Our regional civil-protection agency sends two-person crews on foot to fires, floods and searches, and they need to see over the next ridge before they walk on.
We invite bids for a small flying wing drone with a live camera, launched from a hand-held slingshot.

1. We need 100 aircraft a year, ordered one year at a time. Next year's lot may go to another bidder, so we pay no separate tooling charge.
2. The price aim is EUR 900 per aircraft with one battery, without the ground station.
3. Take-off mass is at most 110 g, with battery and camera.
4. Assembled, it must fit our carrying cases, which measure 360 x 210 x 70 mm inside.
5. It flies for 25 minutes on one charge.
6. Batteries must charge on our two-cell, 7.4 V chargers, which have BT2.0 connectors.
7. It sends a live 720p colour picture of the ground from up to 1 km away in the open. The picture stays level while the aircraft banks up to 45 degrees to either side.
8. It flies a loaded route by satellite position, without a pilot.
9. It must suit the slingshots we own. They pull with up to 30 N at a draw of 0.3 to 1 m, and end in a ring of cord 2.5 mm thick. One hand holds the slingshot and the other holds the aircraft by its tail. The ring must drop off by itself.
10. It lands on its belly, on damp grass and gravel.
11. The crew changes a battery, wing or propeller in the field with one small screwdriver. A wing that hits a branch should come away before the body breaks.
12. The main switch cuts every motor, and lies at least 100 mm from the propeller blades.
13. It works in air of up to 35 °C.

**Design reasoning**

**What the slingshot and the clock demand**

1. *Launch load.* I design for 99 g. A pull of 30 N gives 30 / 0.099 = 303 m/s², or 31 g. A 34 g battery then pushes aft with 10 N.
2. *Wing area.* If the force rises evenly to 30 N, the shortest draw stores 4.5 J, which gives √(2 × 4.5 / 0.099) = 9.5 m/s. A span of 320 mm, with chords of 111 mm at the root and 73 mm at the tip, gives about 0.03 m². At a lift coefficient of 0.8 it stalls near 8.2 m/s. That speed takes 3.3 J, so the shortest draw fails if the bands and friction keep more than a quarter of the energy. The same shape at 250 mm span would stall at 10.5 m/s and fall out of a short launch.
3. *Energy.* Level flight at 11 m/s with a lift-to-drag ratio of 5 takes 2.1 W. At 30 per cent drive efficiency that is 7 W, and I allow 3 W for electronics. Twenty-five minutes at 10 W is 4.2 Wh. A 7.4 V, 700 mAh pack holds 5.2 Wh.

**A propeller and a slingshot on one nose**

4. *Propeller in front.* A tail propeller would spin beside the fingers that hold the tail. It would also move 6.2 g of drive about 130 mm aft, and the centre of mass by 8 mm. The pack would have to go 24 mm forward, into the nose tip, to restore balance. The price of a nose propeller is that the band passes inside its circle, 10 to 11 mm below the shaft. The controller therefore holds the blades level with 1 A, and starts the motor 0.2 s after the pull ends. The bell's twelve magnets repeat six times a turn, so the coils alone could hold the blades 60 degrees off, with one tip 32 mm below the shaft. A sensor on the tray's front therefore reads a 3 mm magnet on the shaft's rear end, through the firewall's eye.
5. *Hook under the chin.* The throat is 2.8 mm wide for the 2.5 mm ring and opens aft, so a slack ring drops off. The line from the ring to the estimated centre of mass (station 65.5, height 16.4) rises 5 degrees, which is the wing's flying angle.
6. *Load path.* The hook belongs to the nose cap. Two screws, 1.1 mm above the ring's centre, carry its pull through the 1 mm laminate firewall into the fuselage's lower bosses. The motor sits on the firewall, so the cap carries no motor load.
7. *Drive.* At a propeller efficiency of 56 per cent, cruise needs about 3.8 W at the shaft, or 2.4 mN m at 15,000 rpm. The size 1104 outrunner is rated at 5 mN m and drives the 75 mm propeller directly, on two ball bearings.

**Stacking everything in a body 26 mm wide**

8. *Battery low, board above it.* A pack loaded from the top would need the board out of its way. Instead the belly is a door with pack and BT2.0 plug bonded in, so no lead moves at a change. The pack has 2 mm of room above it for swelling.
9. *Printed nylon shells.* Fuselage, cap, pod and door are PA12 with 0.8 mm walls, and the hatch is PA12 too. Five moulds at perhaps EUR 5,000 each would add EUR 250 to each aircraft in a single year's lot, so the price aim rules out moulding.
10. *Camera.* A servo turns the camera directly about a fore-and-aft axis. A 30 g sideways bump on 1.9 g, 3 mm off the axis, asks 1.7 mN m; the servo is rated at 3. Stops meet at 52 degrees, beyond the 45 in use. The curved window lies 3 mm above the skid line.

**Wings that weigh little and let go**

11. *Foam panels.* Two wings as nylon shells of 0.8 mm would weigh about 42 g. I rout them from foam of 30 kg/m³, hollow them from below, close them with 0.05 mm phenolic laminate, and lay glass cloth over nose and back.
12. *Joiners.* At 23 m/s, which allows for a dive, a full pull-up, taken at a lift coefficient of 0.9 to be safe, lifts each panel with 3.9 N, 67 mm from its root. The 261 N mm would put 330 MPa into the 2 mm carbon rod alone; such rods stand over 1,000 MPa. A 1.5 mm rod behind it fixes the wing's angle.
13. *Latch.* Two nylon prongs on each root rib snap into the fuselage wall and let go at about 8 N of outward pull. A screw would hold until something tore.
14. *Elevons without pushrods.* A rod and horn would have to be unhooked with every wing. Instead each servo lies on the hinge line, and its fork grips the elevon's nylon end, so the wing slides off against about 7 N of friction (two jaws at an estimated 11 N, coefficient 0.3). The air's 324 Pa at 23 m/s, on 2,240 mm² at a lever of 8.2 mm, gives 6 mN m. The servo is rated at 10 and stalls at 25. Two polycarbonate eyes carry each elevon on a 0.8 mm carbon rod. Bare foam would twist by tens of degrees; with a skin on each face I estimate about 1 degree.

**Leads and heat**

15. *Leads.* No lead crosses a wing joint. Three motor wires pass through a notch in the firewall. Servos, transmitter and switch plug in under the board, with enough slack to lay the pod aside. The transmitter's plug has four poles and the servos' three, so it can't change places with one of theirs.
16. *Cooling.* Air enters under the chin. It leaves through a recess behind the cap and through slots in the tail. The 1 W video transmitter sits on an aluminium saddle bonded to the tail's walls.

**Making**

- PA12, powder printed: body shells, tray, root ribs, cradle, couplers, elevon roots. Fits that matter are drilled or broached afterwards.
- Foam: wings and elevons routed from both sides; fins cut from sheet.
- Phenolic laminate: firewall routed, skins laser-cut.
- Polycarbonate: window cut and bent hot; hinge eyes cut, then drilled.
- Aluminium: transmitter saddle cut and folded.
- FR4: autopilot board, populated and varnished.
- Films, tape, pad and gasket: cut from sheet.
- Bought: motor, blade sensor and its magnet, propeller, servos, battery, camera, transmitter, satellite antenna, switch, connectors, carbon rods and tubes, pivot pin and bush, potting resin, inserts and screws.

**Assembly and service**

1. Set the fuselage's inserts and bond in the rear guide tube. Lay in the elevon servos and fit their couplers.
2. Slide the tray with its board and blade sensor in through the nose and screw it from below. Fit the front guide tube.
3. Screw the motor to the firewall and bond the magnet to its shaft. Screw on the firewall, then the cap.
4. Fill the pod, plug in its leads and screw it on.
5. Push the joiners through, and slide on the finished wings.
6. Screw on the battery door, close the hatch and push on the propeller.

For a new battery, undo two M2 screws. A wing pulls off by hand, and the joiners lie loose, so a broken one is changed alone. The propeller is a push fit at any angle, since level is set anew at each switch-on.

**Check against the brief**

1. 100 a year without tooling charge: met; no piece needs a mould.
2. EUR 900: not costed. Printed shells, routed foam, catalogue drives, and couplers and elevon roots that serve both sides all help.
3. 110 g: met by calculation at 99 g; each aircraft is weighed.
4. Case: met, at 320 x 185 x 58 mm with the blades level.
5. 25 minutes: to be tested; the budget leaves 1 Wh.
6. Charger: met, two cells and BT2.0.
7. Picture: 720p and 45 degrees each way are met. Keeping level in flight and the 1 km range, with a 100 mW transmitter, are to be tested.
8. Route: receiver, compass and processor are on board; to be tested.
9. Slingshot: the ring has 0.3 mm of play in the throat, which print scatter and paint can use up, so each throat must be gauged and cleared after painting. Four ribs on each side of the tail give the fingers a hold, to be tried at 30 N. The speed from the shortest draw must be measured; if it is too low, the wing needs more area. The launch is to be tested, and it is the main risk: a blade that catches the band could throw the aircraft at the crew. The crew therefore lays the blades in line with the wings before switching on, and the controller keeps the sensor's reading as level. It lifts both elevons while it holds the blades within 5 degrees of that, where they reach 8 mm below the shaft and clear the band. They would rise over wrongly laid blades too, so the crew also looks that the blades lie in line with the wings. Only then does the crew draw. I release no aircraft until tests show that 1 A holds the blades through the pull.
10. Landing: to be tested. Films protect the skid. A blade that stopped upright would reach 16.5 mm below the belly, so the controller stops the motor for the landing glide and lays the blades level by the same sensor; whether 1 A holds them there against the airflow is to be tested.
11. Field changes: met, with one screwdriver. The wing's release in a crash isn't shown, and is to be tested: a branch pushes the wing aft, where the joiners hold it. Their breaking load must be worked out against the fuselage wall's, and the rods weakened if the wall is the first to go.
12. Switch: met, about 117 mm from the blades; it cuts every drive.
13. 35 °C: to be tested. In still air the transmitter may settle about 45 K above the pod's air, so the controller powers it only from arming to landing and for a minute's ground check.

design.py (build123d, millimetres) builds the pieces and their assembly, and ends with product, the parts list, where each made piece names the folder of its shop programs. Its other words: bodies: what moves as one, the first standing still; joins: how the copies of a body hold; joints: a tree, each at 0 in the pose drawn; holds_by: the pair that keeps a setting, or hand, or load; stops: copies that meet at the end of a range; cables: drawn only; order: each copy with the way it comes from, and how far; show: about six seconds of the product at work; yearly: how many are made in a year; spec: the ratings, loads, sizes and flows of such a product; drives: what moves each axis; tools: tool points with their payload; balances: it walks, flies, swims or balances. Part 1 of 3:

FILE: design.py
"""A 99 g flying wing with a nose propeller, two elevons and a roll-stabilised belly camera.

x runs to the right wing, y forward, z up. A station is the distance aft of the nose cap's front face (y = -station).
Along a hinge line, u runs outboard from the shoulder's face and v aft of the axis.
"""

import functools
import math

from build123d import *


SIDES = (1, -1)
WALL = 0.8  # printed nylon shells
PLAY = 0.2  # on each side, between printed pieces that slide
FIT = 0.3  # in all, round a bought part in a printed seat

# Fuselage
HALF_WIDTH, NOSE_JOINT, WAIST, TAIL_CORNER, TAIL_TIP = 13, 15, 112, 129.5, 136.5
TOP, TOP_FALLS_FROM, TOP_RADIUS = 34, 72, 230  # heights
BELLY, BOW_TO, BOW_RADIUS = 0.2, 27, 17  # the belly rises to the nose like a ski
UPSWEEP_FROM, UPSWEEP_RADIUS, UPSWEEP_ANGLE = 100, 30, 22
CORNER, TAIL_EDGE, RIM_CHAMFER = 4, 1.8, 0.3  # the upper edges sharpen toward the tail
RECESS_WIDTH, RECESS_LENGTH, RECESS_DEPTH, RECESS_DRAFT = 6.8, 14.5, 2.8, 25  # lets the motor's cooling air out
THRUST_Z = TOP - HALF_WIDTH

# Nose cap
CAP_FACE, CAP_ROUND, CAP_ANGLE, CAP_SEAM = 12, 6, 54, 0.4
CAP_PIP, CAP_PIP_X = (2, 0.4), 3.8  # on the front face
CAP_FOOT, CAP_FOOT_X = 2, 7.8  # two feet in the seam stand on the fuselage's rim
LIP_FROM, LIP_TO, LIP_Z = 12.8, 17, 14.5
CHIN_Z, CHIN_TO = 12.5, 8.5  # the underside steps up for the launch hook
CHIN_INLET, CHIN_INLET_Z, SHAFT_HOLE, CAP_SEAT = (9, 2), 9.8, 3.5, 1.2

# Firewall and motor
FIREWALL, FIREWALL_SCREWS, FIREWALL_NOTCH, FIREWALL_EYE, FIREWALL_BOSS_TO = 1, 8.8, (7, 3), 4, 20
MOTOR_D, MOTOR_BASE, MOTOR_LENGTH, MOTOR_SHAFT, MOTOR_SHAFT_LENGTH = 14, 2.2, 11, 1.5, 20
MOTOR_CIRCLE, MOTOR_SCREW, MOTOR_SCREW_HOLE, MOTOR_SCREW_HEAD = 9, 2, 2.2, (4, 1.6)  # size 1104 motor face: four M2 on a 9 mm circle
MOTOR_SEAT = 12.8
FIREWALL_BACK = MOTOR_SEAT + FIREWALL
BLADE_MAGNET, BLADE_SENSOR, BLADE_CHIP = (3, 1.5), (5, 5.6, 0.6), (3, 0.9)  # diameter, length; the sensor's carrier; its chip's side and height

# Propeller
PROP_D, PROP_PITCH, PROP_HUB, PROP_HUB_LENGTH, PROP_GAP, BLADE_PLANE, BLADE_EDGE = 75, 55, 4.5, 6.7, 2, 3.6, 0.2
BLADE = ((1.4, 3, 1.3), (4, 4.8, 1.1), (8, 7.6, 0.9), (13, 10, 0.8), (18, 11.6, 0.7), (24, 12, 0.6), (30, 10.4, 0.5), (34.5, 7, 0.45), (PROP_D / 2, 1.6, 0.3))  # radius, chord, thickness

# Hatch
HATCH_HALF = ((4.2, 36.3), (9, 41), (9, 74), (4, 101))  # half width, station
HATCH_PROUD, HATCH_CORNER, HATCH_EDGE, HATCH_SCREW_AT, HATCH_SCREW = 2, 1.5, 0.5, 38.5, 5
HATCH_LINES, HATCH_LINES_FROM, HATCH_LINE_PITCH, HATCH_LINE = 12, 77, 2, (1.2, 0.25)  # stepped lines across the rear slope
OPENING_HALF = ((4, 42), (7.2, 45.2), (7.2, 74), (3.7, 92))
GASKET, GASKET_SQUEEZED, GASKET_WIDTH = 0.8, 0.55, 1.5
HATCH_RIBS, HATCH_RIB_DEPTH = (48.5, 89), 4.5
INSERT_D, INSERT_LENGTH, INSERT_HOLE_DEPTH, INSERT_BOSS = 3, 3, 3.5, 5.6  # heat-set insert M2
TONGUE_WIDTH, TONGUE_REACH = 4, 2
PATCH, PATCH_HEIGHT, PATCH_AT = 12, 4.2, 67  # active satellite antenna

# Wing
SPAN, FIN, SKIN = 320, 1.5, 0.05  # skins of glass laminate
ROOT_X, TIP_X = 14, SPAN / 2 - FIN - 2 * SKIN
ROOT_NOSE, ROOT_TAIL, NOSE_SWEEP, HINGE_SWEEP = 21, 112.5, 24, 10.5
WING_Z = 19  # the core's flat underside
ROOT_SECTION, TIP_SECTION = (8.5, 31, 2.4, 15), (5.7, 20, 1.7, 10)  # thickness, its place, nose height, start of the flat
NOTCH_X, NOTCH_AT, NOTCH_CORNER = 19.5, 107, 1.2  # clears the shoulder
RIB, RIB_SPAN, RIB_HEIGHT = 1, (55, 102), (5.2, 4.5)  # let into the root from below
JOINERS = ((60, 2, 3, 62), (100, 1.5, 2.5, 80))  # station, rod, sleeve, reach from the centreline
JOINER_RISE, JOINER_PLAY, JOINER_SLOT, JOINER_FUNNEL, GLUE_GAP = 2.4, 0.05, 0.6, 0.7, 0.05
LATCH_AT, LATCH_RISE, LATCH_ROOT_X, LATCH_PRONG, LATCH_GAP, LATCH_SLIT = 72, (1.7, 4.5), 22.5, 1.3, 2, 0.5  # two prongs hold each wing on
LATCH_BARB, LATCH_RAMP, LATCH_LEAD = 0.75, 55, 25
BAY, BAY_FROM, BAY_PITCH, BAY_COUNT, BAY_DEPTHS, BAY_ROOF, BAY_WEB = 10, 31, 12, 10, (2.5, 3.5, 4.5, 5.5, 6.5), 1, 6  # lighten the core
FIN_OUTLINE = ((87, -1, 1), (87, 4, 2), (131, 40, 8), (178, 30.5, 2), (157, -1, 3))  # station, height, corner radius
DOWELS, DOWEL_D, DOWEL_LENGTH, DOWEL_RISE = (102, 122), 1.5, 10, 2.5

# Elevons
ELEVON_NOSE, ELEVON_TAIL, ELEVON_WEDGE, HINGE_GAP = 1.8, 16.4, 8.8, 0.8  # nose radius, chord behind the axis, wedge angle
ELEVON_ROOT_X, ELEVON_TIP_X, ELEVON_CORNER, ELEVON_THROW, ELEVON_DROOP = 23.5, TIP_X - 0.7, 1.5, 20, 25
HINGE_ROD, HINGE_ROD_SPAN = 0.8, (7, 141)
EYES, EYE_WIDTH, EYE_RADIUS, EYE_BORE = (24, 134), 1.5, 1.1, 0.9  # the bore
TANG_LENGTH, TANG_HEIGHT, TANG_SLOT = 7, 2.6, 1.5
EYE_POCKET, EYE_POCKET_AFT, EYE_POCKET_TOP = 2, 0.7, 1.3
SHOULDER_X, SHOULDER_V, SHOULDER_DEPTH, SHOULDER_RISE = 17.7, (-7.2, 15.1), 6.5, 1
SHOULDER_LINES, SHOULDER_LINES_FROM, SHOULDER_LINE_PITCH, SHOULDER_LINE = 9, -4, 2, (1, 0.15)  # stepped lines across its slope
HUB_D, HUB_BORE, COUPLER_GAP = 4.4, 4.9, 0.4  # the bore
TAB_V, TAB_REACH = (1.4, 13.4), 12.3
JAW, JAW_FROM, JAW_GRIP, JAW_FLARE = 1.2, 4, 0.18, (0.4, 0.7)  # each jaw is sprung open by its grip, and presses with 11 N; flare: height, length
ROOT_BLOCK_X, LAND, LAND_AT, LAND_CHAMFER = 31, (2, 6, 4), (9.7, 8.4), 0.3  # the elevon's hard root, and what the jaws grip: u, v, thickness

# Servos: case length, width, height; output from the near end; lug span; lug from the top
ELEVON_SERVO, ROLL_SERVO = (16, 8, 14.5, 4.3, 20, 3), (13.5, 6.2, 12.7, 3.1, 16.9, 2.7)
SERVO_LUG, OUTPUT_LENGTH, SERVO_PLAY = 1, 3.5, FIT / 2
SPLINE_D, SPLINE_ROOT, SPLINE_TEETH, SPLINE_PRESS = 2.8, 2.4, 12, 0.08  # the servo maker's output spline
SERVO_TOP = -WALL - SERVO_PLAY
HORN_SEAT, HORN_SCREW = 3.9, 1.2

# Belly pod, camera and main switch
POD_FRONT, POD_SEAM, RIM_LIP = 78, 0.3, 1.2
POD_SCREWS, WELL_D = ((9.9, 104.5), (-9.9, 104.5), (0, 129.5)), 3.2
POD_VENTS, POD_VENT = (120.5, 122.7, 124.9), (8, 1.2)
GRIPS, GRIPS_FROM, GRIP_PITCH, GRIP_PROUD, GRIP_Z = 4, 99, 3, 0.7, (10, 15.6)
ROLL_Z, ROLL_RANGE, ROLL_SERVO_AT, GIMBAL_SLIDE = 15.2, 45, 96.1, 2.2
CAMERA, CAMERA_AT, CAMERA_Z, LENS_D, LENS_REACH = 10, 88, (-3.5, 1.5), 7, 10
PIVOT_D, PIVOT_LENGTH, PIVOT_PLAY, BUSH_D, BUSH_LENGTH, BUSH_SHOULDER = 1.5, 4, 0.05, 3, 1.5, 1
STOP_RADIUS, STOP_ANGLE, STOP_D = 5, 66, 1.2
WINDOW, WINDOW_RADIUS, WINDOW_ANGLE, WINDOW_LENGTH, WINDOW_LAP, APERTURE_ANGLE, APERTURE_RAMP = 0.5, 12, 78, 14, 1.3, 70, 1.8
TRANSMITTER, TRANSMITTER_AT, TRANSMITTER_Z = 14, 117.5, 11.6
SPREADER, SPREADER_BEND, SPREADER_LEG, SPREADER_TOP = 0.3, 0.4, 12.5, 15.8  # sheet, inside radius, the legs' length and upper edge
SWITCH, SWITCH_AT, SWITCH_KNOB, SWITCH_THROW = (8.6, 3.7, 3.5), 115.5, (1.5, 2), 2  # knob: width, height

# Battery and its door
BATTERY, TAPE, PAD, PAD_Z = (21, 50, 15), (16, 42, 0.5), (18, 7, 3), 10  # the pack at its largest when new
DOOR_Z, DOOR_END, DOOR_NOTCH = 10, POD_FRONT - POD_SEAM, (25, 35)
DOOR_SCREWS, DOOR_SCREW, DOOR_SEAT, DOOR_WELL = ((-4.5, 18, 7), (0, DOOR_END, 3.6)), 4, 1, 4.4  # x, station, height of the insert's face

# Tray and board
TRAY_Z, TRAY_SPAN, TRAY_BEAM_X, TRAY_BAR, RAIL_X, BEARING_X = 18.5, (17.5, 87.7), 8.8, 76, 10.9, 11.2
TRAY_SCREWS = ((9.3, 81), (-9.3, 81), (9.3, 21.5), (-9.3, 21.5))
BOARD_Z, BOARD, BOARD_WIDTH, BOARD_SPAN, BOARD_CORNER, BOARD_HOLE = 24.2, 0.8, 23, (26, 100), 1, 1.6
BOARD_SCREWS, BOARD_RESTS = ((8.8, 42.5), (-8.8, 42.5), (9.3, 86), (-9.3, 86)), (28, 64)
SCREW_D, SCREW_LENGTH, SCREW_PILOT, SCREW_HOLE, SCREW_BOSS = 1.4, 4, 1.1, 1.6, 3.4

# Sockets, to their makers' sizes (width, depth along the plug's way, thickness)
BT2, BT2_PINS, BT2_PITCH = (6.4, 7, 3.1), 3.5, 2.6  # BT2.0, each half
BT2_X, BT2_Z, BT2_FLOAT = 2.7, 14.5, 0.4  # where the halves meet, upright ahead of the pack; the socket's bed of silicone on each side
PICO_LOCK_2, PICO_LOCK_3, PICO_LOCK_SMALL = (8, 7, 2), (8.2, 6, 2), (6.7, 6, 2)  # Molex Pico-Lock: 2.0 pitch; 1.5 pitch with three poles and with two
SH_3, SH_4, SH_6 = (5, 4.25, 2.9), (6, 4.25, 2.9), (8, 4.25, 2.9)  # JST SH, 1.0 pitch, top entry: servos, transmitter, service
SOCKET_BACK, PLUG_OUT = 0.7, 1.7  # mouth behind the board's edge; plug beyond the mouth
POWER_SOCKET_X, MOTOR_SOCKET_X = 5.4, -5.1
SERVO_SOCKET, PAYLOAD_SOCKET, ROLL_SOCKET, SWITCH_SOCKET, SERVICE_SOCKET = (9.1, 91.2), (7.6, 96.8), (-7.6, 96.8), (0, 91.5), (0, 54.5)  # x, station
SATELLITE_SOCKET, RADIO_SOCKET = (8.6, 75), (-7.5, 96)  # U.FL

# Launch hook and wear films
HOOK_WIDTH, HOOK_THROAT, HOOK_FROM, HOOK_AT, HOOK_TIP, HOOK_FINGER = 4, 2.8, 0.3, 3.1, 6.5, 1.2  # for a ring of cord or wire up to 2.5 thick
FILM, FILM_AT, HEEL_FILM, HEEL_FILM_FROM = (16, 20), 64, (16, 11), 96


def sin(angle):
    return math.sin(math.radians(angle))


def cos(angle):
    return math.cos(math.radians(angle))


def tan(angle):
    return math.tan(math.radians(angle))


INNER = HALF_WIDTH - WALL
HINGE_Z = WING_Z + ELEVON_NOSE
HINGE_AT = ROOT_TAIL + (SHOULDER_X - ROOT_X) * tan(HINGE_SWEEP) + (HINGE_GAP + ELEVON_NOSE) / cos(HINGE_SWEEP)
REFLEX = Rot(-ELEVON_WEDGE / 2, 0, 0)  # at neutral the elevon's wedge lies level
JOINER_Z = WING_Z + JOINER_RISE
SPLIT_Z = HINGE_Z - ELEVON_SERVO[1] / 2  # the pod's rim carries the elevon servos
BOARD_TOP = BOARD_Z + BOARD
LIP_INSIDE = 2 * WALL + PLAY
FIREWALL_SIZE, FIREWALL_CORNER = 2 * (HALF_WIDTH - LIP_INSIDE - PLAY), CORNER - LIP_INSIDE - PLAY
FIREWALL_HOLES = [(i * FIREWALL_SCREWS, k * FIREWALL_SCREWS) for i in SIDES for k in SIDES]
MOTOR_HOLES = [(MOTOR_CIRCLE / 2 * cos(a), MOTOR_CIRCLE / 2 * sin(a)) for a in range(45, 360, 90)]
HOOK_Z = CHIN_Z - HOOK_THROAT / 2
BUSH_SEAT = (POD_FRONT + BUSH_SHOULDER, POD_FRONT + BUSH_SHOULDER + BUSH_LENGTH)
CRADLE_FRONT, CRADLE_REAR = BUSH_SEAT[1] + PLAY, ROLL_SERVO_AT - PLAY
CRADLE_SOCKET = CRADLE_REAR - CAMERA_AT - (CAMERA + FIT) / 2
BAY_FRONT, BAY_REAR = (DOOR_SCREWS[k][1] + way * (INSERT_BOSS / 2 + PLAY + WALL) for k, way in enumerate(SIDES))  # between the door's end walls
BATTERY_Z, BATTERY_FRONT = BELLY + WALL + TAPE[2], BAY_REAR - BATTERY[1]
BT2_AT, BT2_LEADS = BAY_FRONT - WALL - (BT2[2] + FIT) / 2, BT2_PITCH + 1.8
BLADE_SENSOR_AT = BT2_AT - BT2[2] / 2 - BT2_FLOAT - WALL  # on the front of the battery socket's nest
LATCH_WIDTH = LATCH_GAP + 2 * LATCH_PRONG
LATCH_BOX = (LATCH_ROOT_X + 1.5, LATCH_WIDTH + 2 * (LATCH_SLIT + WALL), LATCH_RISE[1] + FIT)  # the foam's pocket: reach, width, depth


def hinge(side):
    """The frame of an elevon's axis: x along it toward the right, y forward, origin on the shoulder's face."""
    return Location((side * SHOULDER_X, -HINGE_AT, HINGE_Z), (0, 0, -side * HINGE_SWEEP))


def outboard(side):
    """The same frame with x outboard on either side."""
    return hinge(side) * Rot(0, 90 - side * 90, 0)


# Features on the part being built; each pair is a range

def block(x, station, z, mode=Mode.ADD):
    with Locations((sum(x) / 2, -sum(station) / 2, sum(z) / 2)):
        Box(*(abs(b - a) for a, b in (x, station, z)), mode=mode)


def round_x(d, x, station, z, mode=Mode.ADD):
    with Locations((sum(x) / 2, -station, z)):
        Cylinder(d / 2, abs(x[1] - x[0]), rotation=(0, 90, 0), mode=mode)


def round_y(d, x, station, z, mode=Mode.ADD):
    with Locations((x, -sum(station) / 2, z)):
        Cylinder(d / 2, abs(station[1] - station[0]), rotation=(90, 0, 0), mode=mode)


def round_z(d, x, station, z, mode=Mode.ADD):
    with Locations((x, -station, sum(z) / 2)):
        Cylinder(d / 2, abs(z[1] - z[0]), mode=mode)


def lead_in(d, at, way, size=0.3):
    """A chamfer at the mouth of a hole that runs from a point along a direction."""
    with Locations(Plane(at, z_dir=way).location):
        Cone(d / 2 + size, d / 2, size, align=(Align.CENTER, Align.CENTER, Align.MIN), mode=Mode.SUBTRACT)


def slot_x(d, longer, x, station, z, mode=Mode.ADD):
    """A round along x, drawn out fore and aft."""
    with BuildPart() as bar:
        with BuildSketch(Plane.YZ.offset(min(x))):
            with Locations((-station, z)):
                SlotCenterToCenter(longer, d)
        extrude(amount=abs(x[1] - x[0]))
    add(bar.part, mode=mode)


def about(middle, size):
    return (middle - size / 2, middle + size / 2)


def across(station):
    return Plane.XZ.offset(station)


def polygon(plane, corners):
    return Face(Wire.make_polygon([plane.from_local_coords(c) for c in corners]))


def side_view(corners, y_at=0):
    """A face through (x, z) corners, across the fuselage."""
    return polygon(across(y_at), corners)


def profile(corners, x=0):
    """A face through (station, z) corners, along the fuselage."""
    return polygon(Plane.YZ.offset(x), [(-s, z) for s, z in corners])


def top_view(corners, z, side=1):
    """A level face through (x, station) corners on one side."""
    return polygon(Plane.XY.offset(z), [(side * x, -s) for x, s in corners])


def plan(half, radius, z=0):
    """A symmetric outline from its right half, (x, station), with round corners."""
    with BuildSketch(Plane.XY.offset(z)) as outline:
        Polygon(*[(-x, -s) for x, s in half], *[(x, -s) for x, s in half[::-1]], align=None)
        fillet(outline.vertices(), radius)
    return outline.sketch


def both_sides(shape):
    return [shape, shape.mirror(Plane.YZ)]


# The skin

def top_z(station):
    return TOP - TOP_RADIUS + math.sqrt(TOP_RADIUS**2 - max(station - TOP_FALLS_FROM, 0) ** 2)


def belly_z(station):
    bow = BOW_RADIUS - math.sqrt(BOW_RADIUS**2 - max(BOW_TO - station, 0) ** 2)
    aft = max(station - UPSWEEP_FROM, 0)
    curve = min(aft, UPSWEEP_RADIUS * sin(UPSWEEP_ANGLE))
    rise = UPSWEEP_RADIUS - math.sqrt(UPSWEEP_RADIUS**2 - curve**2) + (aft - curve) * tan(UPSWEEP_ANGLE)
    return BELLY + bow + rise


def half_width(station):
    return HALF_WIDTH - max(station - WAIST, 0) * tan(HINGE_SWEEP)


def section(station, half, z0, z1, lower, upper):
    """A rectangle across the fuselage, with one radius below and one above."""
    with BuildSketch(across(station)) as outline:
        with Locations((0, (z0 + z1) / 2)):
            Rectangle(2 * half, z1 - z0)
        fillet(outline.vertices().group_by(Axis.Y)[0], lower)
        fillet(outline.vertices().group_by(Axis.Y)[-1], upper)
    return outline.sketch


def hull_section(station, inset):
    def square_to(line):
        return inset * math.hypot(1, (line(station + 0.01) - line(station - 0.01)) / 0.02)

    aft = min(max((station - TOP_FALLS_FROM) / (WAIST - TOP_FALLS_FROM), 0), 1)
    upper = CORNER + (TAIL_EDGE - CORNER) * aft
    return section(station, half_width(station) - inset, belly_z(station) + square_to(belly_z), top_z(station) - square_to(top_z), CORNER - inset, upper - inset)


@functools.cache
def hull(inset=0):
    """The fuselage's body from the nose joint to the pointed tail, or the room that lies so far inside it."""
    bays = ((NOSE_JOINT, BOW_TO, 6), (BOW_TO, TOP_FALLS_FROM, 1), (TOP_FALLS_FROM, WAIST, 10), (WAIST, TAIL_TIP + 1, 3))
    slope = (TAIL_TIP - TAIL_CORNER) / half_width(TAIL_CORNER)
    tip = TAIL_TIP - inset * math.hypot(1, slope)
    with BuildPart() as body:
        for front, rear, steps in bays:
            loft([hull_section(front + (rear - front) * k / steps, inset) for k in range(steps + 1)], ruled=steps == 1)
        for side in SIDES:
            corner = [(0, -tip), (side * HALF_WIDTH, -tip + HALF_WIDTH * slope), (side * HALF_WIDTH, -TAIL_TIP - 2), (0, -TAIL_TIP - 2)]
            extrude(polygon(Plane.XY, corner), TOP, dir=(0, 0, 1), mode=Mode.SUBTRACT)
    return body.part


@functools.cache
def cap_body(inset=0):
    """The nose cap's body: straight, then rounded into a chamfer that ends in the front face. Below, a ramp leads up to the flat chin."""
    run = HALF_WIDTH - CAP_FACE / 2 - CAP_ROUND * (1 - cos(CAP_ANGLE))
    shoulder = run / tan(CAP_ANGLE) + CAP_ROUND * sin(CAP_ANGLE)
    chin = CHIN_Z + inset

    def ring(station, narrower, radius):
        return section(station, HALF_WIDTH - narrower, max(THRUST_Z - HALF_WIDTH + narrower, chin), TOP - narrower, radius, radius)

    arc = [(shoulder - (CAP_ROUND - inset) * sin(a), CAP_ROUND - (CAP_ROUND - inset) * cos(a), CORNER - inset + 2 * (1 - cos(a))) for a in (CAP_ANGLE * k / 4 for k in range(5))]
    face = (inset, HALF_WIDTH - CAP_FACE / 2 + inset * (1 - sin(CAP_ANGLE)) / cos(CAP_ANGLE), CORNER + 1 - inset)
    share = (chin - THRUST_Z + HALF_WIDTH - arc[-1][1]) / (face[1] - arc[-1][1])  # where the chamfer meets the chin
    with BuildPart() as body:
        loft([hull_section(NOSE_JOINT, inset), ring(CHIN_TO + inset / 2, inset, CORNER - inset), ring(*arc[0])], ruled=True)
        loft([ring(*sizes) for sizes in arc])
        loft([ring(*(a + (b - a) * t for a, b in zip(arc[-1], face))) for t in (0, share, 1)], ruled=True)
    return body.part


def top_band(low, high, front, rear, half=HALF_WIDTH):
    """What lies between two heights over the fuselage's top."""
    def edges(height):
        radius, centre = TOP_RADIUS + height, TOP - TOP_RADIUS
        on = [(-half, -s, centre + math.sqrt(radius**2 - max(s - TOP_FALLS_FROM, 0) ** 2)) for s in (front, max(front, TOP_FALLS_FROM), (max(front, TOP_FALLS_FROM) + rear) / 2, rear)]
        return [*([Edge.make_line(*on[:2])] if front < TOP_FALLS_FROM else []), Edge.make_three_point_arc(*on[1:])]

    below, above = edges(low), edges(high)
    ends = [Edge.make_line(below[0] @ 0, above[0] @ 0), Edge.make_line(below[-1] @ 1, above[-1] @ 1)]
    return Solid.extrude(Face(Wire([*below, *above, *ends])), (2 * half, 0, 0))


@functools.cache
def shell():
    """Hull and shoulders with the servo pockets, before the belly pod is parted from them."""
    length, width, height, output, span, lug = ELEVON_SERVO
    front, rear = SHOULDER_V
    low, high = -width / 2 - WALL, width / 2 + SERVO_PLAY + WALL
    with BuildPart() as shoulder:
        with BuildSketch(Plane.YZ) as outline:
            Polygon((-front, low), (-front, high + SHOULDER_RISE), (-rear, high), (-rear, low), align=None)
            fillet(outline.vertices().group_by(Axis.Y)[-1], 2)
            fillet(outline.vertices().group_by(Axis.X)[0].sort_by(Axis.Y)[-1], 1)
        extrude(amount=-SHOULDER_DEPTH)
        for k in range(SHOULDER_LINES):
            v, (wide, deep) = SHOULDER_LINES_FROM + k * SHOULDER_LINE_PITCH, SHOULDER_LINE
            z = high + SHOULDER_RISE * (rear - v) / (rear - front)
            extrude(profile([(v, z - deep), (v + 1.6 * wide, z + deep), (v - 0.4 * wide, z + deep)]), SHOULDER_DEPTH, dir=(-1, 0, 0), mode=Mode.SUBTRACT)
    with BuildPart() as pocket:
        z = (-width / 2, width / 2 + SERVO_PLAY)
        block((SERVO_TOP - height - SERVO_PLAY, -WALL), about(length / 2 - output, length + 2 * SERVO_PLAY), z)
        block(about(SERVO_TOP - lug - SERVO_LUG / 2, SERVO_LUG + 2 * SERVO_PLAY), about(length / 2 - output, span + 2 * SERVO_PLAY), z)
        round_x(HUB_BORE, (-WALL, 1), 0, 0)  # packed with grease; backs up the servo's output under a knock
        block((-WALL, 1), about(0, SPLINE_D + 2 * PLAY), (z[0], 0))  # the output's way in from below
    with BuildPart() as body:
        add(hull())
        add(hull(WALL), mode=Mode.SUBTRACT)
        add(both_sides(shoulder.part.moved(hinge(1))))
        add(both_sides(pocket.part.moved(hinge(1))), mode=Mode.SUBTRACT)
    return body.part


def wing_curves(x):
    """The wing's section at root or tip as three Bezier curves of (x, y, z): lower nose, upper nose, back."""
    thick, crest, nose, flat = ROOT_SECTION if x == ROOT_X else TIP_SECTION
    front = ROOT_NOSE + (x - ROOT_X) * tan(NOSE_SWEEP)
    chord = ROOT_TAIL + (x - ROOT_X) * tan(HINGE_SWEEP) - front
    back, tail = chord - crest, 2 * ELEVON_NOSE
    curves = (((flat, 0), (flat / 4, 0), (0, nose / 3), (0, nose)),
              ((0, nose), (0, (nose + thick) / 2), (crest / 2, thick), (crest, thick)),
              ((crest, thick), (crest + back / 3, thick), (crest + 2 * back / 3, (thick + tail) / 2), (chord, tail)))
    return [[(x, -front - s, z) for s, z in curve] for curve in curves]


def wing_section(x):
    curves = wing_curves(x)
    heel = (*curves[-1][-1][:2], 0)
    return Face(Wire([*(Edge.make_bezier(*c) for c in curves), Edge.make_line(curves[-1][-1], heel), Edge.make_line(heel, curves[0][0])]))


def wing_chord(x):
    """The stations at which the flat underside starts, the crest lies and the wing ends, and its thickness."""
    share = (x - ROOT_X) / (TIP_X - ROOT_X)
    thick, crest, _, flat = (a + (b - a) * share for a, b in zip(ROOT_SECTION, TIP_SECTION))
    front = ROOT_NOSE + (x - ROOT_X) * tan(NOSE_SWEEP)
    return front + flat, front + crest, ROOT_TAIL + (x - ROOT_X) * tan(HINGE_SWEEP), thick


def wing_bays(depth):
    """The bays that reach so deep, as (x, front, rear). A web stays at each joiner's station, and a roof under the wing's back."""
    for x in range(BAY_FROM, BAY_FROM + BAY_COUNT * BAY_PITCH, BAY_PITCH):
        flat, crest, tail, thick = wing_chord(x)
        if depth + BAY_ROOF < 0.92 * thick:
            fall = min((thick - depth - BAY_ROOF) / (thick - 2 * ELEVON_NOSE), 1)
            thin_at = crest + (tail - crest) * (1 - 2 * math.sin(math.asin(1 - fall) / 3))  # where the back has fallen so far
            ends = [flat, *(end for station, *_ in JOINERS for end in about(station, BAY_WEB)), tail - BAY_WEB]
            for front, rear in zip(ends[::2], ends[1::2]):
                front, rear = math.ceil(max(front, flat + BAY_WEB / 2)), math.floor(min(rear, thin_at))
                if rear - front > BAY:
                    yield x, front, rear


def wing_notch():
    """The room at the right wing's root for the shoulder."""
    corner = NOTCH_AT + (NOTCH_X - ROOT_X) * tan(HINGE_SWEEP)
    with BuildSketch() as notch:
        Polygon((0, -NOTCH_AT + ROOT_X * tan(HINGE_SWEEP)), (0, -TAIL_TIP), (NOTCH_X, -TAIL_TIP), (NOTCH_X, -corner), align=None)
        fillet(notch.vertices().sort_by_distance((NOTCH_X, -corner, 0))[0], NOTCH_CORNER)
    return notch.sketch


# Printed pieces of the body

def recess(grow=0):
    """The room of the air recess: a ramp between sloping sides. Grown."""
    half, ramp = RECESS_WIDTH / 2 + grow / cos(RECESS_DRAFT), NOSE_JOINT + RECESS_LENGTH
    under = grow * math.hypot(1, RECESS_DEPTH / RECESS_LENGTH)
    deep = RECESS_DEPTH + under
    with BuildPart() as room:
        extrude(side_view([(half, TOP), (-half, TOP), (deep * tan(RECESS_DRAFT) - half, TOP - deep), (half - deep * tan(RECESS_DRAFT), TOP - deep)], NOSE_JOINT), RECESS_LENGTH, dir=(0, -1, 0))
        extrude(profile([(NOSE_JOINT, TOP - deep), (ramp, TOP - under), (ramp, TOP + 1), (NOSE_JOINT, TOP + 1)]), HALF_WIDTH, both=True, mode=Mode.INTERSECT)
    return room.part


def launch_hook():
    """A horn under the chin, which opens aft so that the slingshot's ring drops off.

    It stands as far forward and as high as the motor allows: the band's line through the centre of mass is the wing's flying angle, 5 degrees.
    """
    radius, tip = HOOK_THROAT / 2, HOOK_FINGER / 2
    throat, finger, root = HOOK_AT + radius, CHIN_Z - HOOK_THROAT, THRUST_Z - CAP_FACE / 2
    sole = finger - HOOK_FINGER
    with BuildPart() as horn:
        with BuildSketch(Plane.YZ) as outline:
            with BuildLine():
                Polyline((-throat, CHIN_Z), (-throat, root), (-HOOK_FROM, root), (-HOOK_FROM, sole), (tip - HOOK_TIP, sole))
                ThreePointArc((tip - HOOK_TIP, sole), (-HOOK_TIP, sole + tip), (tip - HOOK_TIP, finger))
                Line((tip - HOOK_TIP, finger), (-throat, finger))
                ThreePointArc((-throat, finger), (-HOOK_AT, HOOK_Z), (-throat, CHIN_Z))
            make_face()
            fillet(outline.vertices().sort_by_distance((-HOOK_FROM, sole, 0))[0], 3)
        extrude(amount=HOOK_WIDTH / 2, both=True)
    return horn.part


def rim_lip(side, rim, stations):
    """A lip on the rim of the pod or the door, which stands inside the fuselage's wall."""
    inside, high = INNER - PLAY, rim + RIM_LIP
    lip = [(INNER + 0.1, rim - 2.2), (INNER + 0.1, rim), (inside, rim), (inside, high - 0.3), (inside - 0.3, high), (inside - WALL, high), (inside - WALL, rim - 1)]
    extrude(side_view([(side * x, z) for x, z in lip], stations[0]), stations[1] - stations[0], dir=(0, -1, 0))


def door_boss(x, station, z):
    """Takes the insert of a door screw from below; its hole is blind."""
    round_z(INSERT_BOSS, x, station, (z, z + INSERT_HOLE_DEPTH + WALL))
    round_z(INSERT_D, x, station, (z, z + INSERT_HOLE_DEPTH), Mode.SUBTRACT)


def make_fuselage():
    roof, (tray_front, tray_end) = TOP - WALL, TRAY_SPAN
    (front_at, _, front_tube, _), (rear_at, _, rear_tube, _) = JOINERS
    with BuildPart() as fuselage:
        add(shell())
        block(about(0, 50), (POD_FRONT - POD_SEAM, TAIL_TIP + 1), (-1, SPLIT_Z), Mode.SUBTRACT)
        block(about(0, 50), (0, POD_FRONT), (-1, DOOR_Z), Mode.SUBTRACT)
        loft([hull_section(NOSE_JOINT, WALL - RIM_CHAMFER), hull_section(NOSE_JOINT + 2 * RIM_CHAMFER, WALL)], mode=Mode.SUBTRACT)
        add(recess(WALL))
        add(recess(), mode=Mode.SUBTRACT)

        # hatch opening, and the boss of its screw, blind to keep rain out
        round_z(INSERT_BOSS, 0, HATCH_SCREW_AT, (TOP - INSERT_HOLE_DEPTH - WALL, roof + 0.1))
        round_z(INSERT_D, 0, HATCH_SCREW_AT, (TOP - INSERT_HOLE_DEPTH, TOP), Mode.SUBTRACT)
        extrude(plan(OPENING_HALF, 1, TOP), -3, mode=Mode.SUBTRACT)

        # The firewall stands on four bosses. The lower two take the launch; the beam between them holds the door's front end
        for x, z in FIREWALL_HOLES:
            tie = (LIP_TO + PLAY if z > 0 else NOSE_JOINT, FIREWALL_BOSS_TO)
            round_y(SCREW_BOSS, x, (FIREWALL_BACK, FIREWALL_BOSS_TO), THRUST_Z + z)
            block((x, math.copysign(INNER + 0.1, x)), tie, about(THRUST_Z + z, SCREW_BOSS - 1))
            if z > 0:
                block(about(x, WALL), tie, (THRUST_Z + z, roof + 0.1))
        beam = (NOSE_JOINT, NOSE_JOINT + 1.5)
        block(about(0, 2 * INNER + 0.2), beam, (DOOR_Z, THRUST_Z - FIREWALL_SCREWS + SCREW_BOSS / 2))
        block(about(0, 2 * FIREWALL_SCREWS), beam, (DOOR_Z - 2, DOOR_Z))
        block(about(BT2_X, BT2[0]), beam, (BT2_Z - BT2_PINS - 2 * PLAY, BT2_Z), Mode.SUBTRACT)  # the battery socket's pins pass here on the tray's way in
        door_boss(*DOOR_SCREWS[0])
        for x, z in FIREWALL_HOLES:
            round_y(SCREW_PILOT, x, (FIREWALL_BACK, FIREWALL_BACK + SCREW_LENGTH), THRUST_Z + z, Mode.SUBTRACT)

        for side in SIDES:
            wall, skin = side * (INNER + 0.1), side * (HALF_WIDTH + 0.1)
            # rail and end stop of the tray; a ledge backs the board where plugs are pushed in from below
            block((side * RAIL_X, wall), (tray_front, tray_end + 1), (TRAY_Z - WALL, TRAY_Z))
            block((side * RAIL_X, wall), (tray_end, tray_end + 1), (TRAY_Z, TRAY_Z + WALL + FIT))
            block((side * (RAIL_X - PLAY), wall), (BOARD_SPAN[1] - 4, BOARD_SPAN[1]), (BOARD_TOP + PLAY, BOARD_TOP + PLAY + WALL))
            # seats of the joiners' guide tubes, and the window of the wing's latch
            block((side * BEARING_X, wall), about(front_at, front_tube + 2 * WALL), (JOINER_Z - 0.4, JOINER_Z + front_tube / 2 + WALL))
            slot_x(rear_tube + 2 * WALL, JOINER_SLOT, (side * BEARING_X, wall), rear_at, JOINER_Z)
            block((side * (INNER - 0.1), skin), about(LATCH_AT, LATCH_WIDTH + PLAY), (WING_Z + LATCH_RISE[0] - FIT, WING_Z + LATCH_RISE[1] + FIT), Mode.SUBTRACT)
        # the front tube places the wings; the rear one is bonded in slots, on the pins of the jig that sets the wings' sleeves
        round_x(front_tube, about(0, 30), front_at, JOINER_Z, Mode.SUBTRACT)
        slot_x(rear_tube, JOINER_SLOT, about(0, 30), rear_at, JOINER_Z, Mode.SUBTRACT)

        # pads of the tray's screws
        for x, station in TRAY_SCREWS:
            round_z(SCREW_BOSS, x, station, (TRAY_Z - WALL, TRAY_Z))
            block((x, math.copysign(INNER, x)), about(station, SCREW_BOSS), (TRAY_Z - WALL, TRAY_Z))
            round_z(SCREW_HOLE, x, station, (TRAY_Z - WALL, TRAY_Z), Mode.SUBTRACT)

        # bosses of the pod's screws
        for x, station in POD_SCREWS:
            high = SPLIT_Z + SCREW_LENGTH + WALL if x else top_z(station) - WALL / 2
            round_z(SCREW_BOSS, x, station, (SPLIT_Z, high))
            if x:
                block((x, math.copysign(INNER + 0.1, x)), about(station, SCREW_BOSS - 1), (SPLIT_Z, high))
            round_z(SCREW_PILOT, x, station, (SPLIT_Z, high if x else SPLIT_Z + SCREW_LENGTH), Mode.SUBTRACT)
    return fuselage.part


def make_nose_cap():
    """A cowl over the motor, which it doesn't carry. The firewall's two lower screws hold it, level with the launch hook."""
    wells, seat = [(x, THRUST_Z + z) for x, z in FIREWALL_HOLES if z < 0], MOTOR_SEAT - CAP_SEAT
    with BuildPart() as fittings:  # walls of the screws' wells, and a thick chin that leads the hook's pull to them
        for x, z in wells:
            round_y(WELL_D + 2 * WALL, x, (0, MOTOR_SEAT), z)
            block((x, math.copysign(HALF_WIDTH, x)), (0, MOTOR_SEAT), about(z, WELL_D + 2 * WALL))
        block(about(0, 2 * FIREWALL_SCREWS), (0, HOOK_TIP), (CHIN_Z, THRUST_Z - CAP_FACE / 2))
        round_y(2 * (THRUST_Z - CHIN_Z - WALL), 0, (WALL + 0.4, MOTOR_SEAT), THRUST_Z, Mode.SUBTRACT)
        add(cap_body(WALL / 2), mode=Mode.INTERSECT)
    with BuildPart() as lip:
        extrude(hull_section(LIP_FROM, CAP_SEAM), NOSE_JOINT - LIP_FROM - 0.1)
        extrude(hull_section(NOSE_JOINT - 0.1, WALL + PLAY), LIP_TO - NOSE_JOINT + 0.1)
        chamfer(lip.edges().group_by(Axis.Y)[0], 0.3)
        for side in SIDES:  # feet on the rim
            block(about(side * CAP_FOOT_X, CAP_FOOT), (LIP_FROM, NOSE_JOINT), (TOP - WALL, TOP))
        extrude(hull_section(LIP_FROM, LIP_INSIDE), LIP_TO - LIP_FROM, mode=Mode.SUBTRACT)
        block(about(0, RECESS_WIDTH + 2 * (WALL + PLAY)), (LIP_FROM, LIP_TO), (THRUST_Z, TOP), Mode.SUBTRACT)
        block(about(0, 30), (LIP_FROM, LIP_TO), (0, LIP_Z), Mode.SUBTRACT)
    with BuildPart() as cap:
        add([cap_body(), launch_hook()])
        add(cap_body(WALL), mode=Mode.SUBTRACT)
        block(about(0, 30), (NOSE_JOINT - CAP_SEAM, NOSE_JOINT), (0, TOP + 1), Mode.SUBTRACT)
        add([lip.part, fittings.part])
        for x, z in wells:
            round_y(WELL_D, x, (0, seat), z, Mode.SUBTRACT)
            round_y(SCREW_HOLE, x, (seat, MOTOR_SEAT), z, Mode.SUBTRACT)
        round_y(CAP_PIP[0], CAP_PIP_X, (-CAP_PIP[1], 0), THRUST_Z)
        round_y(SHAFT_HOLE, 0, (0, 1), THRUST_Z, Mode.SUBTRACT)
        with BuildSketch(across(CHIN_TO)):  # cooling air inlet in the ramp, which also drains the cap
            with Locations((0, CHIN_INLET_Z)):
                SlotOverall(*CHIN_INLET)
        extrude(amount=NOSE_JOINT - CHIN_TO, mode=Mode.SUBTRACT)
    return cap.part


def make_hatch():
    front, rear = HATCH_HALF[0][1], HATCH_HALF[-1][1]
    opening_end, roof = OPENING_HALF[-1][1], TOP + HATCH_PROUD - WALL
    with BuildPart() as ribs:  # centre the hatch, and keep it straight against the gasket
        with BuildSketch():
            add(offset(plan(OPENING_HALF, 1.5), -FIT / 2, mode=Mode.PRIVATE))
            add(offset(plan(OPENING_HALF, 1.5), -FIT / 2 - WALL, mode=Mode.PRIVATE), mode=Mode.SUBTRACT)
        extrude(amount=TOP + HATCH_PROUD, dir=(0, 0, 1))
        add(top_band(-HATCH_RIB_DEPTH, GASKET, *HATCH_RIBS), mode=Mode.INTERSECT)
    with BuildPart() as hatch:
        extrude(plan(HATCH_HALF, HATCH_CORNER, TOP - 5), 10)
        add(top_band(GASKET_SQUEEZED, HATCH_PROUD, front - 1, rear + 1), mode=Mode.INTERSECT)
        crown = [f for f in hatch.faces() if f.normal_at().Z > 0.9]
        fillet([e for f in crown for e in f.edges() if abs(e.center().Y + TOP_FALLS_FROM) > 0.01 or e.length < 10], HATCH_EDGE)
        for k in range(HATCH_LINES):
            station = HATCH_LINES_FROM + k * HATCH_LINE_PITCH
            (x0, s0), (x1, s1) = HATCH_HALF[-2:]
            half = min(x0 + (x1 - x0) * (station - s0) / (s1 - s0) - 1.5, 5.5)
            (width, depth), z = HATCH_LINE, top_z(station) + HATCH_PROUD
            extrude(profile([(station, z - depth), (station + 1.4 * width, z + depth), (station - 0.6 * width, z + depth)]), half, both=True, mode=Mode.SUBTRACT)
        add(ribs.part)
        # hollow for the antenna
        block(about(0, 2 * (OPENING_HALF[1][0] - WALL) - FIT), about(PATCH_AT, PATCH + 2), (TOP, roof), Mode.SUBTRACT)
        # tongue under the rear edge of the opening
        add(top_band(-2 * WALL, GASKET, opening_end - 2, opening_end - PLAY, TONGUE_WIDTH / 2))
        add(top_band(-2 * WALL - 0.1, -WALL - 0.02, opening_end - 2, opening_end + TONGUE_REACH, TONGUE_WIDTH / 2))
        # the screw draws a collar down on the insert, which sets the gasket's squeeze
        round_z(INSERT_D + 0.8, 0, HATCH_SCREW_AT, (TOP, TOP + GASKET))
        round_z(MOTOR_SCREW_HOLE, 0, HATCH_SCREW_AT, (TOP, TOP + HATCH_PROUD), Mode.SUBTRACT)
    return hatch.part


def gasket_outline():
    """The gasket's face seen from above: a closed strip round the opening. The hatch's screw lies outside it."""
    with BuildSketch() as outline:
        add(plan(OPENING_HALF, 1))
        offset(amount=GASKET_WIDTH)
        add(plan(OPENING_HALF, 1), mode=Mode.SUBTRACT)
    return outline.sketch


def make_hatch_gasket():
    """Soft closed-cell foam, 20 kPa when squeezed by a third."""
    with BuildPart() as gasket:
        extrude(gasket_outline(), TOP + 1, dir=(0, 0, 1))
        add(top_band(0, GASKET, NOSE_JOINT, WAIST), mode=Mode.INTERSECT)
    return gasket.part


def switch_place():
    """The main switch's frame: its face lies inside the upswept belly, far from the propeller; z points in."""
    return Location((0, -SWITCH_AT, belly_z(SWITCH_AT)), (-UPSWEEP_ANGLE, 0, 0)) * Pos(0, 0, WALL)


def spreader_way():
    """The room between the tail's walls, down which the heat spreader goes in."""
    corners = [(half_width(station) - WALL, station) for station in (WAIST, WAIST + SPREADER_LEG + 1)]
    with BuildPart() as way:
        extrude(top_view([*corners, *((-x, station) for x, station in corners[::-1])], SPLIT_Z), SPLIT_Z - TRANSMITTER_Z - 1, dir=(0, 0, -1))
    return way.part


def spreader_folds():
    """The ends of the line at which the spreader's right leg leaves its web, as (x, station); it runs along the tail's wall."""
    inward = WALL + (SERVO_PLAY + SPREADER + SPREADER_BEND) / cos(HINGE_SWEEP)
    return [(half_width(station) - inward, station) for station in (WAIST, WAIST + SPREADER_LEG * cos(HINGE_SWEEP))]


def spreader_web():
    """The right half of the spreader's web, as (x, station)."""
    front, rear = about(TRANSMITTER_AT, TRANSMITTER)
    return [(TRANSMITTER / 2, front), *spreader_folds(), (TRANSMITTER / 2, rear)]


def make_heat_spreader():
    """An aluminium saddle under the video transmitter, whose legs are bonded to the tail's walls. z = 0 is its underside."""
    half, (x, station) = spreader_web(), spreader_folds()[0]
    outside, top = SPREADER_BEND + SPREADER, SPREADER_TOP - TRANSMITTER_Z + SPREADER
    with BuildPart() as leg:
        with BuildSketch(Plane.XZ):
            with Locations((0, outside)):
                Circle(outside)
                Circle(SPREADER_BEND, mode=Mode.SUBTRACT)
                Rectangle(outside, outside, align=(Align.MIN, Align.MAX), mode=Mode.INTERSECT)
            with Locations((SPREADER_BEND, outside)):
                Rectangle(SPREADER, top - outside, align=(Align.MIN, Align.MIN))
        extrude(amount=SPREADER_LEG)
    with BuildPart() as spreader:
        extrude(top_view([*half, *((-x, s) for x, s in half[::-1])], 0), SPREADER, dir=(0, 0, 1))
        add(both_sides(leg.part.moved(Location((x, -station, 0), (0, 0, -HINGE_SWEEP)))))
    return spreader.part

def make_belly_pod():
    """Carries the camera, the video transmitter and the main switch, and closes the servo pockets."""
    length, width, height, output, span, lug = ROLL_SERVO
    pane, aperture = about(CAMERA_AT, WINDOW_LENGTH), about(CAMERA_AT, WINDOW_LENGTH - 2 * WINDOW_LAP)
    servo_bed, lug_at = ROLL_Z + output - length, ROLL_SERVO_AT + lug + SERVO_LUG / 2
    with BuildPart() as frames:
        block(about(0, 30), (POD_FRONT, POD_FRONT + WALL), (0, SPLIT_Z))
        # saddle of the window: a frame at each end and a ledge on each side
        sill = ROLL_Z - WINDOW_RADIUS * cos(APERTURE_ANGLE)
        ledge = ROLL_Z - WINDOW_RADIUS * cos(WINDOW_ANGLE + 2)
        block(about(0, 30), pane, (0, ledge))
        round_y(2 * WINDOW_RADIUS, 0, pane, ROLL_Z, Mode.SUBTRACT)
        extrude(profile([(pane[1], 0), (pane[1] + APERTURE_RAMP + WALL, 0), (pane[1], APERTURE_RAMP + WALL)]), HALF_WIDTH, both=True)
        # bed and cheeks of the roll servo; it goes in aft, and slides forward until its lug stops and the pin is in the bush
        cheeks = (ROLL_SERVO_AT + 1.5, ROLL_SERVO_AT + height - 3)
        block(about(0, width + 2 * (SERVO_PLAY + WALL)), cheeks, (0, ROLL_Z - 6))
        block(about(0, width + 2 * SERVO_PLAY), cheeks, (servo_bed, ROLL_Z), Mode.SUBTRACT)
        block(about(0, width + 2 * SERVO_PLAY), (lug_at - SERVO_LUG / 2, cheeks[1] - 1), (0, ROLL_Z), Mode.SUBTRACT)
        # two ribs carry the transmitter's heat spreader; the air runs between them to the outlets
        for side in SIDES:
            block(about(side * TRANSMITTER / 2, WALL), about(TRANSMITTER_AT, TRANSMITTER - 2), (0, TRANSMITTER_Z - SPREADER))
        for x, station in POD_SCREWS:
            round_z(WELL_D + 2 * WALL, x, station, (0, SPLIT_Z))
            if x:
                block((x, math.copysign(HALF_WIDTH, x)), about(station, WELL_D + 2 * WALL), (0, SPLIT_Z))
        add(hull(WALL / 2), mode=Mode.INTERSECT)
    with BuildPart() as pod:
        add(shell())
        block(about(0, 50), (POD_FRONT, TAIL_TIP + 1), (-1, SPLIT_Z), Mode.INTERSECT)
        add(spreader_way(), mode=Mode.SUBTRACT)
        add(frames.part)
        # the window lies 3 above the skid, and the ramp behind it rides over grit
        ramp = [(aperture[0], -1), (aperture[0], sill), (aperture[1], sill), (aperture[1], BELLY + APERTURE_RAMP), (aperture[1] + BELLY + APERTURE_RAMP + 1, -1)]
        extrude(profile(ramp), HALF_WIDTH + 1, both=True, mode=Mode.SUBTRACT)
        # nest of the switch, the slot of its knob, and a ramp ahead that keeps the ground off it
        (long, wide, _), (knob, proud) = SWITCH, SWITCH_KNOB
        with Locations(switch_place()):
            block(about(0, long + FIT + 2 * WALL), about(0, wide + FIT + 2 * WALL), (-WALL / 2, 1.2))
            block(about(0, long + FIT), about(0, wide + FIT), (0, 1.2), Mode.SUBTRACT)
            block(about(0, knob + SWITCH_THROW + 4 * PLAY), about(0, knob + 4 * PLAY), (-WALL - 1, 0), Mode.SUBTRACT)
        guard = [(-1.5 * knob, -WALL / 2), (-1.5 * knob, -proud), (-2 * knob, -proud), (-4.5 * knob, -WALL / 2)]
        extrude(profile(guard).moved(switch_place()), knob + SWITCH_THROW / 2, both=True)
        # the bulkhead carries the door's rear end, and the cradle's front bearing and its two stops
        x, station, z = DOOR_SCREWS[1]
        round_z(DOOR_WELL + 2 * (WALL + PLAY), x, station, (0, z), Mode.SUBTRACT)
        door_boss(x, station, z)
        round_y(BUSH_D + 2 * WALL + FIT, 0, (POD_FRONT, BUSH_SEAT[1]), ROLL_Z)
        round_y(BUSH_D + FIT, 0, BUSH_SEAT, ROLL_Z, Mode.SUBTRACT)
        round_y(PIVOT_D + 3 * PLAY, 0, (BUSH_SEAT[0] - FIT, BUSH_SEAT[0]), ROLL_Z, Mode.SUBTRACT)
        lead_in(BUSH_D + FIT, (0, -BUSH_SEAT[1], ROLL_Z), (0, 1, 0))
        for side in SIDES:
            round_y(STOP_D, side * STOP_RADIUS * sin(STOP_ANGLE), (POD_FRONT, BUSH_SEAT[1] + 1.2), ROLL_Z - STOP_RADIUS * cos(STOP_ANGLE))
            # ribs by which the tail is held against the slingshot; their steep faces look forward
            for station in (GRIPS_FROM + k * GRIP_PITCH for k in range(GRIPS)):
                rib = [(INNER + 0.1, station), (HALF_WIDTH + GRIP_PROUD, station), (HALF_WIDTH + GRIP_PROUD, station + WALL), (HALF_WIDTH - 0.1, station + 3 * WALL), (INNER + 0.1, station + 3 * WALL)]
                extrude(top_view(rib, GRIP_Z[0], side), GRIP_Z[1] - GRIP_Z[0], dir=(0, 0, 1))
            rim_lip(side, SPLIT_Z, (pane[1] + 1.2, POD_SCREWS[0][1] - SCREW_BOSS / 2))
            with Locations(outboard(1) if side > 0 else hinge(-1) * Rot(0, 0, 180)):  # closes the slot under the coupler's bore
                block((-WALL, 0), about(0, SPLINE_D), (SPLIT_Z - HINGE_Z, -HUB_BORE / 2))
        for x, station in POD_SCREWS:
            round_z(WELL_D, x, station, (-1, SPLIT_Z - WALL), Mode.SUBTRACT)
            round_z(SCREW_HOLE, x, station, (SPLIT_Z - WALL, SPLIT_Z), Mode.SUBTRACT)
        with BuildSketch():  # outlets of the cooling air
            with Locations([(0, -station) for station in POD_VENTS]):
                SlotOverall(*POD_VENT)
        extrude(amount=TRANSMITTER_Z, mode=Mode.SUBTRACT)
    return pod.part


def make_battery_door():
    """The belly under the wing. Pack and plug are bonded into it, and go straight up into the fuselage with it: no lead moves when a battery is changed.

    Its end walls are smooth and take the launch and a nose-in landing. Over the pack there is room for it to swell by an eighth.
    """
    width, depth, thick = BT2
    top, ends = BT2_Z - PLAY, ((BAY_FRONT - WALL, BAY_FRONT), (BAY_REAR, BAY_REAR + WALL))
    with BuildPart() as frames:
        for stations in ends:
            block(about(0, 30), stations, (0, DOOR_Z))
            block(about(0, 2 * (INNER - PLAY - WALL)), stations, (DOOR_Z, top))
        # tower of the plug, which stands on two ledges; its leads are laid in through a slot
        block(about(BT2_X, width + FIT + 2 * WALL), about(BT2_AT, thick + FIT + 2 * WALL), (0, top))
        block(about(BT2_X, width + FIT), about(BT2_AT, thick + FIT), (BT2_Z - depth, top), Mode.SUBTRACT)
        block(about(BT2_X, BT2_LEADS), (BT2_AT - (thick + FIT) / 2, BAY_FRONT), (0, top), Mode.SUBTRACT)
        for x, station, z in DOOR_SCREWS:
            round_z(DOOR_WELL + 2 * WALL, x, station, (0, z))
        add(hull(), mode=Mode.INTERSECT)
    with BuildPart() as door:
        add(shell())
        block(about(0, 50), (NOSE_JOINT, DOOR_END), (-1, DOOR_Z), Mode.INTERSECT)
        add(frames.part)
        for side in SIDES:
            rim_lip(side, DOOR_Z, (BAY_FRONT - WALL, BAY_REAR + WALL))
            block((side * (INNER + 0.1), side * HALF_WIDTH), DOOR_NOTCH, (DOOR_Z - 1, DOOR_Z), Mode.SUBTRACT)  # for a fingernail
        for x, station, z in DOOR_SCREWS:
            round_z(DOOR_WELL, x, station, (-1, z - DOOR_SEAT), Mode.SUBTRACT)
            round_z(MOTOR_SCREW_HOLE, x, station, (-1, z), Mode.SUBTRACT)
    return door.part


def make_tray():
    """Slides in through the nose, and carries the board, the battery's socket and the blade sensor. Four screws hold it from below."""
    z, edge = (TRAY_Z, TRAY_Z + WALL), INNER - PLAY
    width, depth, thick = BT2
    nest, roof = about(BT2_AT, thick + 2 * (BT2_FLOAT + WALL)), BT2_Z + depth
    with BuildPart() as tray:
        for side in SIDES:
            block((side * TRAY_BEAM_X, side * edge), TRAY_SPAN, z)
        chamfer([e for e in tray.edges().filter_by(Axis.Z).group_by(Axis.Y)[0] if abs(e.center().X) > RAIL_X], 0.5)
        block(about(0, 2 * TRAY_BEAM_X), about(TRAY_BAR, 2), z)
        # the nest of the socket hangs in a cross beam between the front screws; its roof takes the plug's push
        block(about(0, 2 * TRAY_BEAM_X), (nest[1] - 2, nest[1]), z)
        block(about(0, 2 * TRAY_BEAM_X), (nest[1] - WALL, nest[1]), (TRAY_Z, TRAY_Z + SCREW_LENGTH - 0.5))
        block(about(BT2_X, width + 2 * (BT2_FLOAT + WALL)), nest, (BT2_Z + PLAY, roof + WALL))
        block(about(BT2_X, width + 2 * BT2_FLOAT), about(BT2_AT, thick + 2 * BT2_FLOAT), (BT2_Z, roof), Mode.SUBTRACT)
        block(about(BT2_X, BT2_LEADS), about(BT2_AT, thick + 2 * BT2_FLOAT), (roof, roof + WALL), Mode.SUBTRACT)
        for side in SIDES:
            for station in BOARD_RESTS:
                block((side * (RAIL_X - 0.9), side * (RAIL_X + 0.1)), about(station, 2), (TRAY_Z, BOARD_Z))
        for x, station in BOARD_SCREWS:
            round_z(SCREW_BOSS, x, station, (TRAY_Z, BOARD_Z))
            round_z(SCREW_PILOT, x, station, (BOARD_Z - SCREW_LENGTH, BOARD_Z), Mode.SUBTRACT)
        for x, station in TRAY_SCREWS:
            round_z(SCREW_BOSS, x, station, (TRAY_Z, TRAY_Z + SCREW_LENGTH - 0.5))
            round_z(SCREW_PILOT, x, station, (TRAY_Z, BOARD_Z), Mode.SUBTRACT)
    return tray.part


def make_firewall():
    """z = 0 is the face that the motor's screws bear on."""
    with BuildPart() as firewall:
        with BuildSketch():
            RectangleRounded(FIREWALL_SIZE, FIREWALL_SIZE, FIREWALL_CORNER)
            with PolarLocations(FIREWALL_SIZE / 2, 4):  # ways of the cooling air; the motor's lead lies in the left one
                RectangleRounded(2 * FIREWALL_NOTCH[1], FIREWALL_NOTCH[0], 1.5, mode=Mode.SUBTRACT)
        extrude(amount=-FIREWALL)
        for d, places in ((FIREWALL_EYE, [(0, 0)]), (MOTOR_SCREW_HOLE, MOTOR_HOLES), (SCREW_HOLE, FIREWALL_HOLES)):
            with Locations(places):
                Hole(d / 2)
    return firewall.part


def spline(less=0):
    """The corners of a servo output's serration; a socket is a little less."""
    step = 180 / SPLINE_TEETH
    return [((d - less) / 2 * cos(k * step), (d - less) / 2 * sin(k * step)) for k, d in enumerate((SPLINE_D, SPLINE_ROOT) * SPLINE_TEETH)]


def drive_socket(plane, depth):
    """Cuts the socket for a servo's output. It is broached to a light press fit, and goes on at the tooth nearest to neutral."""
    extrude(polygon(plane, spline(SPLINE_PRESS)), depth, dir=plane.z_dir, mode=Mode.SUBTRACT)
    lead_in(SPLINE_D - 0.4, plane.origin, plane.z_dir, 0.4)


def make_cradle():
    """Holds the camera on the roll axis, which is its y axis."""
    front, rear = CRADLE_FRONT, CRADLE_REAR
    pocket = CAMERA + FIT
    with BuildPart() as cradle:
        block(about(0, pocket + 2 * WALL), about(CAMERA_AT, pocket + 2 * WALL), (CAMERA_Z[0] - WALL, CAMERA_Z[1] + 0.7))
        round_y(HUB_D, 0, (front, rear), 0)
        block(about(0, STOP_D), (front, front + 1.2), (-STOP_RADIUS - 1, 0))  # meets the stops beyond the range
        block(about(0, pocket), about(CAMERA_AT, pocket), (CAMERA_Z[0], HUB_D), Mode.SUBTRACT)
        round_z(LENS_D + 2 * PLAY, 0, CAMERA_AT, (CAMERA_Z[0] - WALL, 0), Mode.SUBTRACT)
        round_y(PIVOT_D, 0, (front, CAMERA_AT), 0, Mode.SUBTRACT)
        lead_in(PIVOT_D, (0, -front, 0), (0, -1, 0))
        drive_socket(Plane((0, -rear, 0), x_dir=(0, 0, 1), z_dir=(0, 1, 0)), CRADLE_SOCKET)
    return cradle.part


def make_window():
    """Concentric with the roll axis, which is its y axis."""
    with BuildPart() as window:
        with BuildSketch():
            with Locations((WINDOW_RADIUS - WINDOW / 2, 0)):
                Rectangle(WINDOW, WINDOW_LENGTH)
        pane = window.pending_faces.pop().rotate(Axis.Y, 90 - WINDOW_ANGLE)
        revolve(pane, Axis.Y, 2 * WINDOW_ANGLE)
    return window.part


def make_wear_film():
    """Under the balance point, where the aircraft lands."""
    with BuildPart() as film:
        with BuildSketch():
            RectangleRounded(*FILM, 3)
        extrude(amount=BELLY)
    return film.part


def make_heel_film():
    """Behind the window, where the aircraft touches in a flare; it follows the belly's upsweep."""
    width, length = HEEL_FILM
    angle = math.degrees((HEEL_FILM_FROM + length - UPSWEEP_FROM) / (UPSWEEP_RADIUS + BELLY / 2))
    with BuildPart() as film:
        block(about(0, width), (HEEL_FILM_FROM, UPSWEEP_FROM), (0, BELLY))
        revolve(film.faces().sort_by(Axis.Y)[0], Axis((0, -UPSWEEP_FROM, BELLY + UPSWEEP_RADIUS), (-1, 0, 0)), angle)
    return film.part


def make_battery_tape():
    """Foam tape, adhesive on both faces. It keeps the pack in the middle of the door, and cushions it in a landing."""
    with BuildPart() as tape:
        with BuildSketch():
            RectangleRounded(*TAPE[:2], 2)
        extrude(amount=TAPE[2])
    return tape.part


def make_battery_pad():
    """Takes up the pack's end play and the scatter of its length; the door's front wall behind it is the stop."""
    with BuildPart() as pad:
        with BuildSketch():
            RectangleRounded(*PAD[:2], 1)
        extrude(amount=PAD[2])
    return pad.part


# Wings

def rib_face(longer=0):
    """The root rib's outline, whose top falls with the wing's."""
    (front, rear), (high, low) = RIB_SPAN, RIB_HEIGHT
    more = longer * (high - low) / (rear - front)
    return profile([(front - longer, 0), (rear + longer, 0), (rear + longer, low - more), (front - longer, high + more)], ROOT_X)


def latch_pocket():
    """The outline of the box in which the latch's prongs have room to bend."""
    reach, width, _ = LATCH_BOX
    with BuildSketch() as outline:
        with Locations((ROOT_X, -LATCH_AT)):
            RectangleRounded(2 * (reach - ROOT_X), width, RIB)
    return outline.sketch
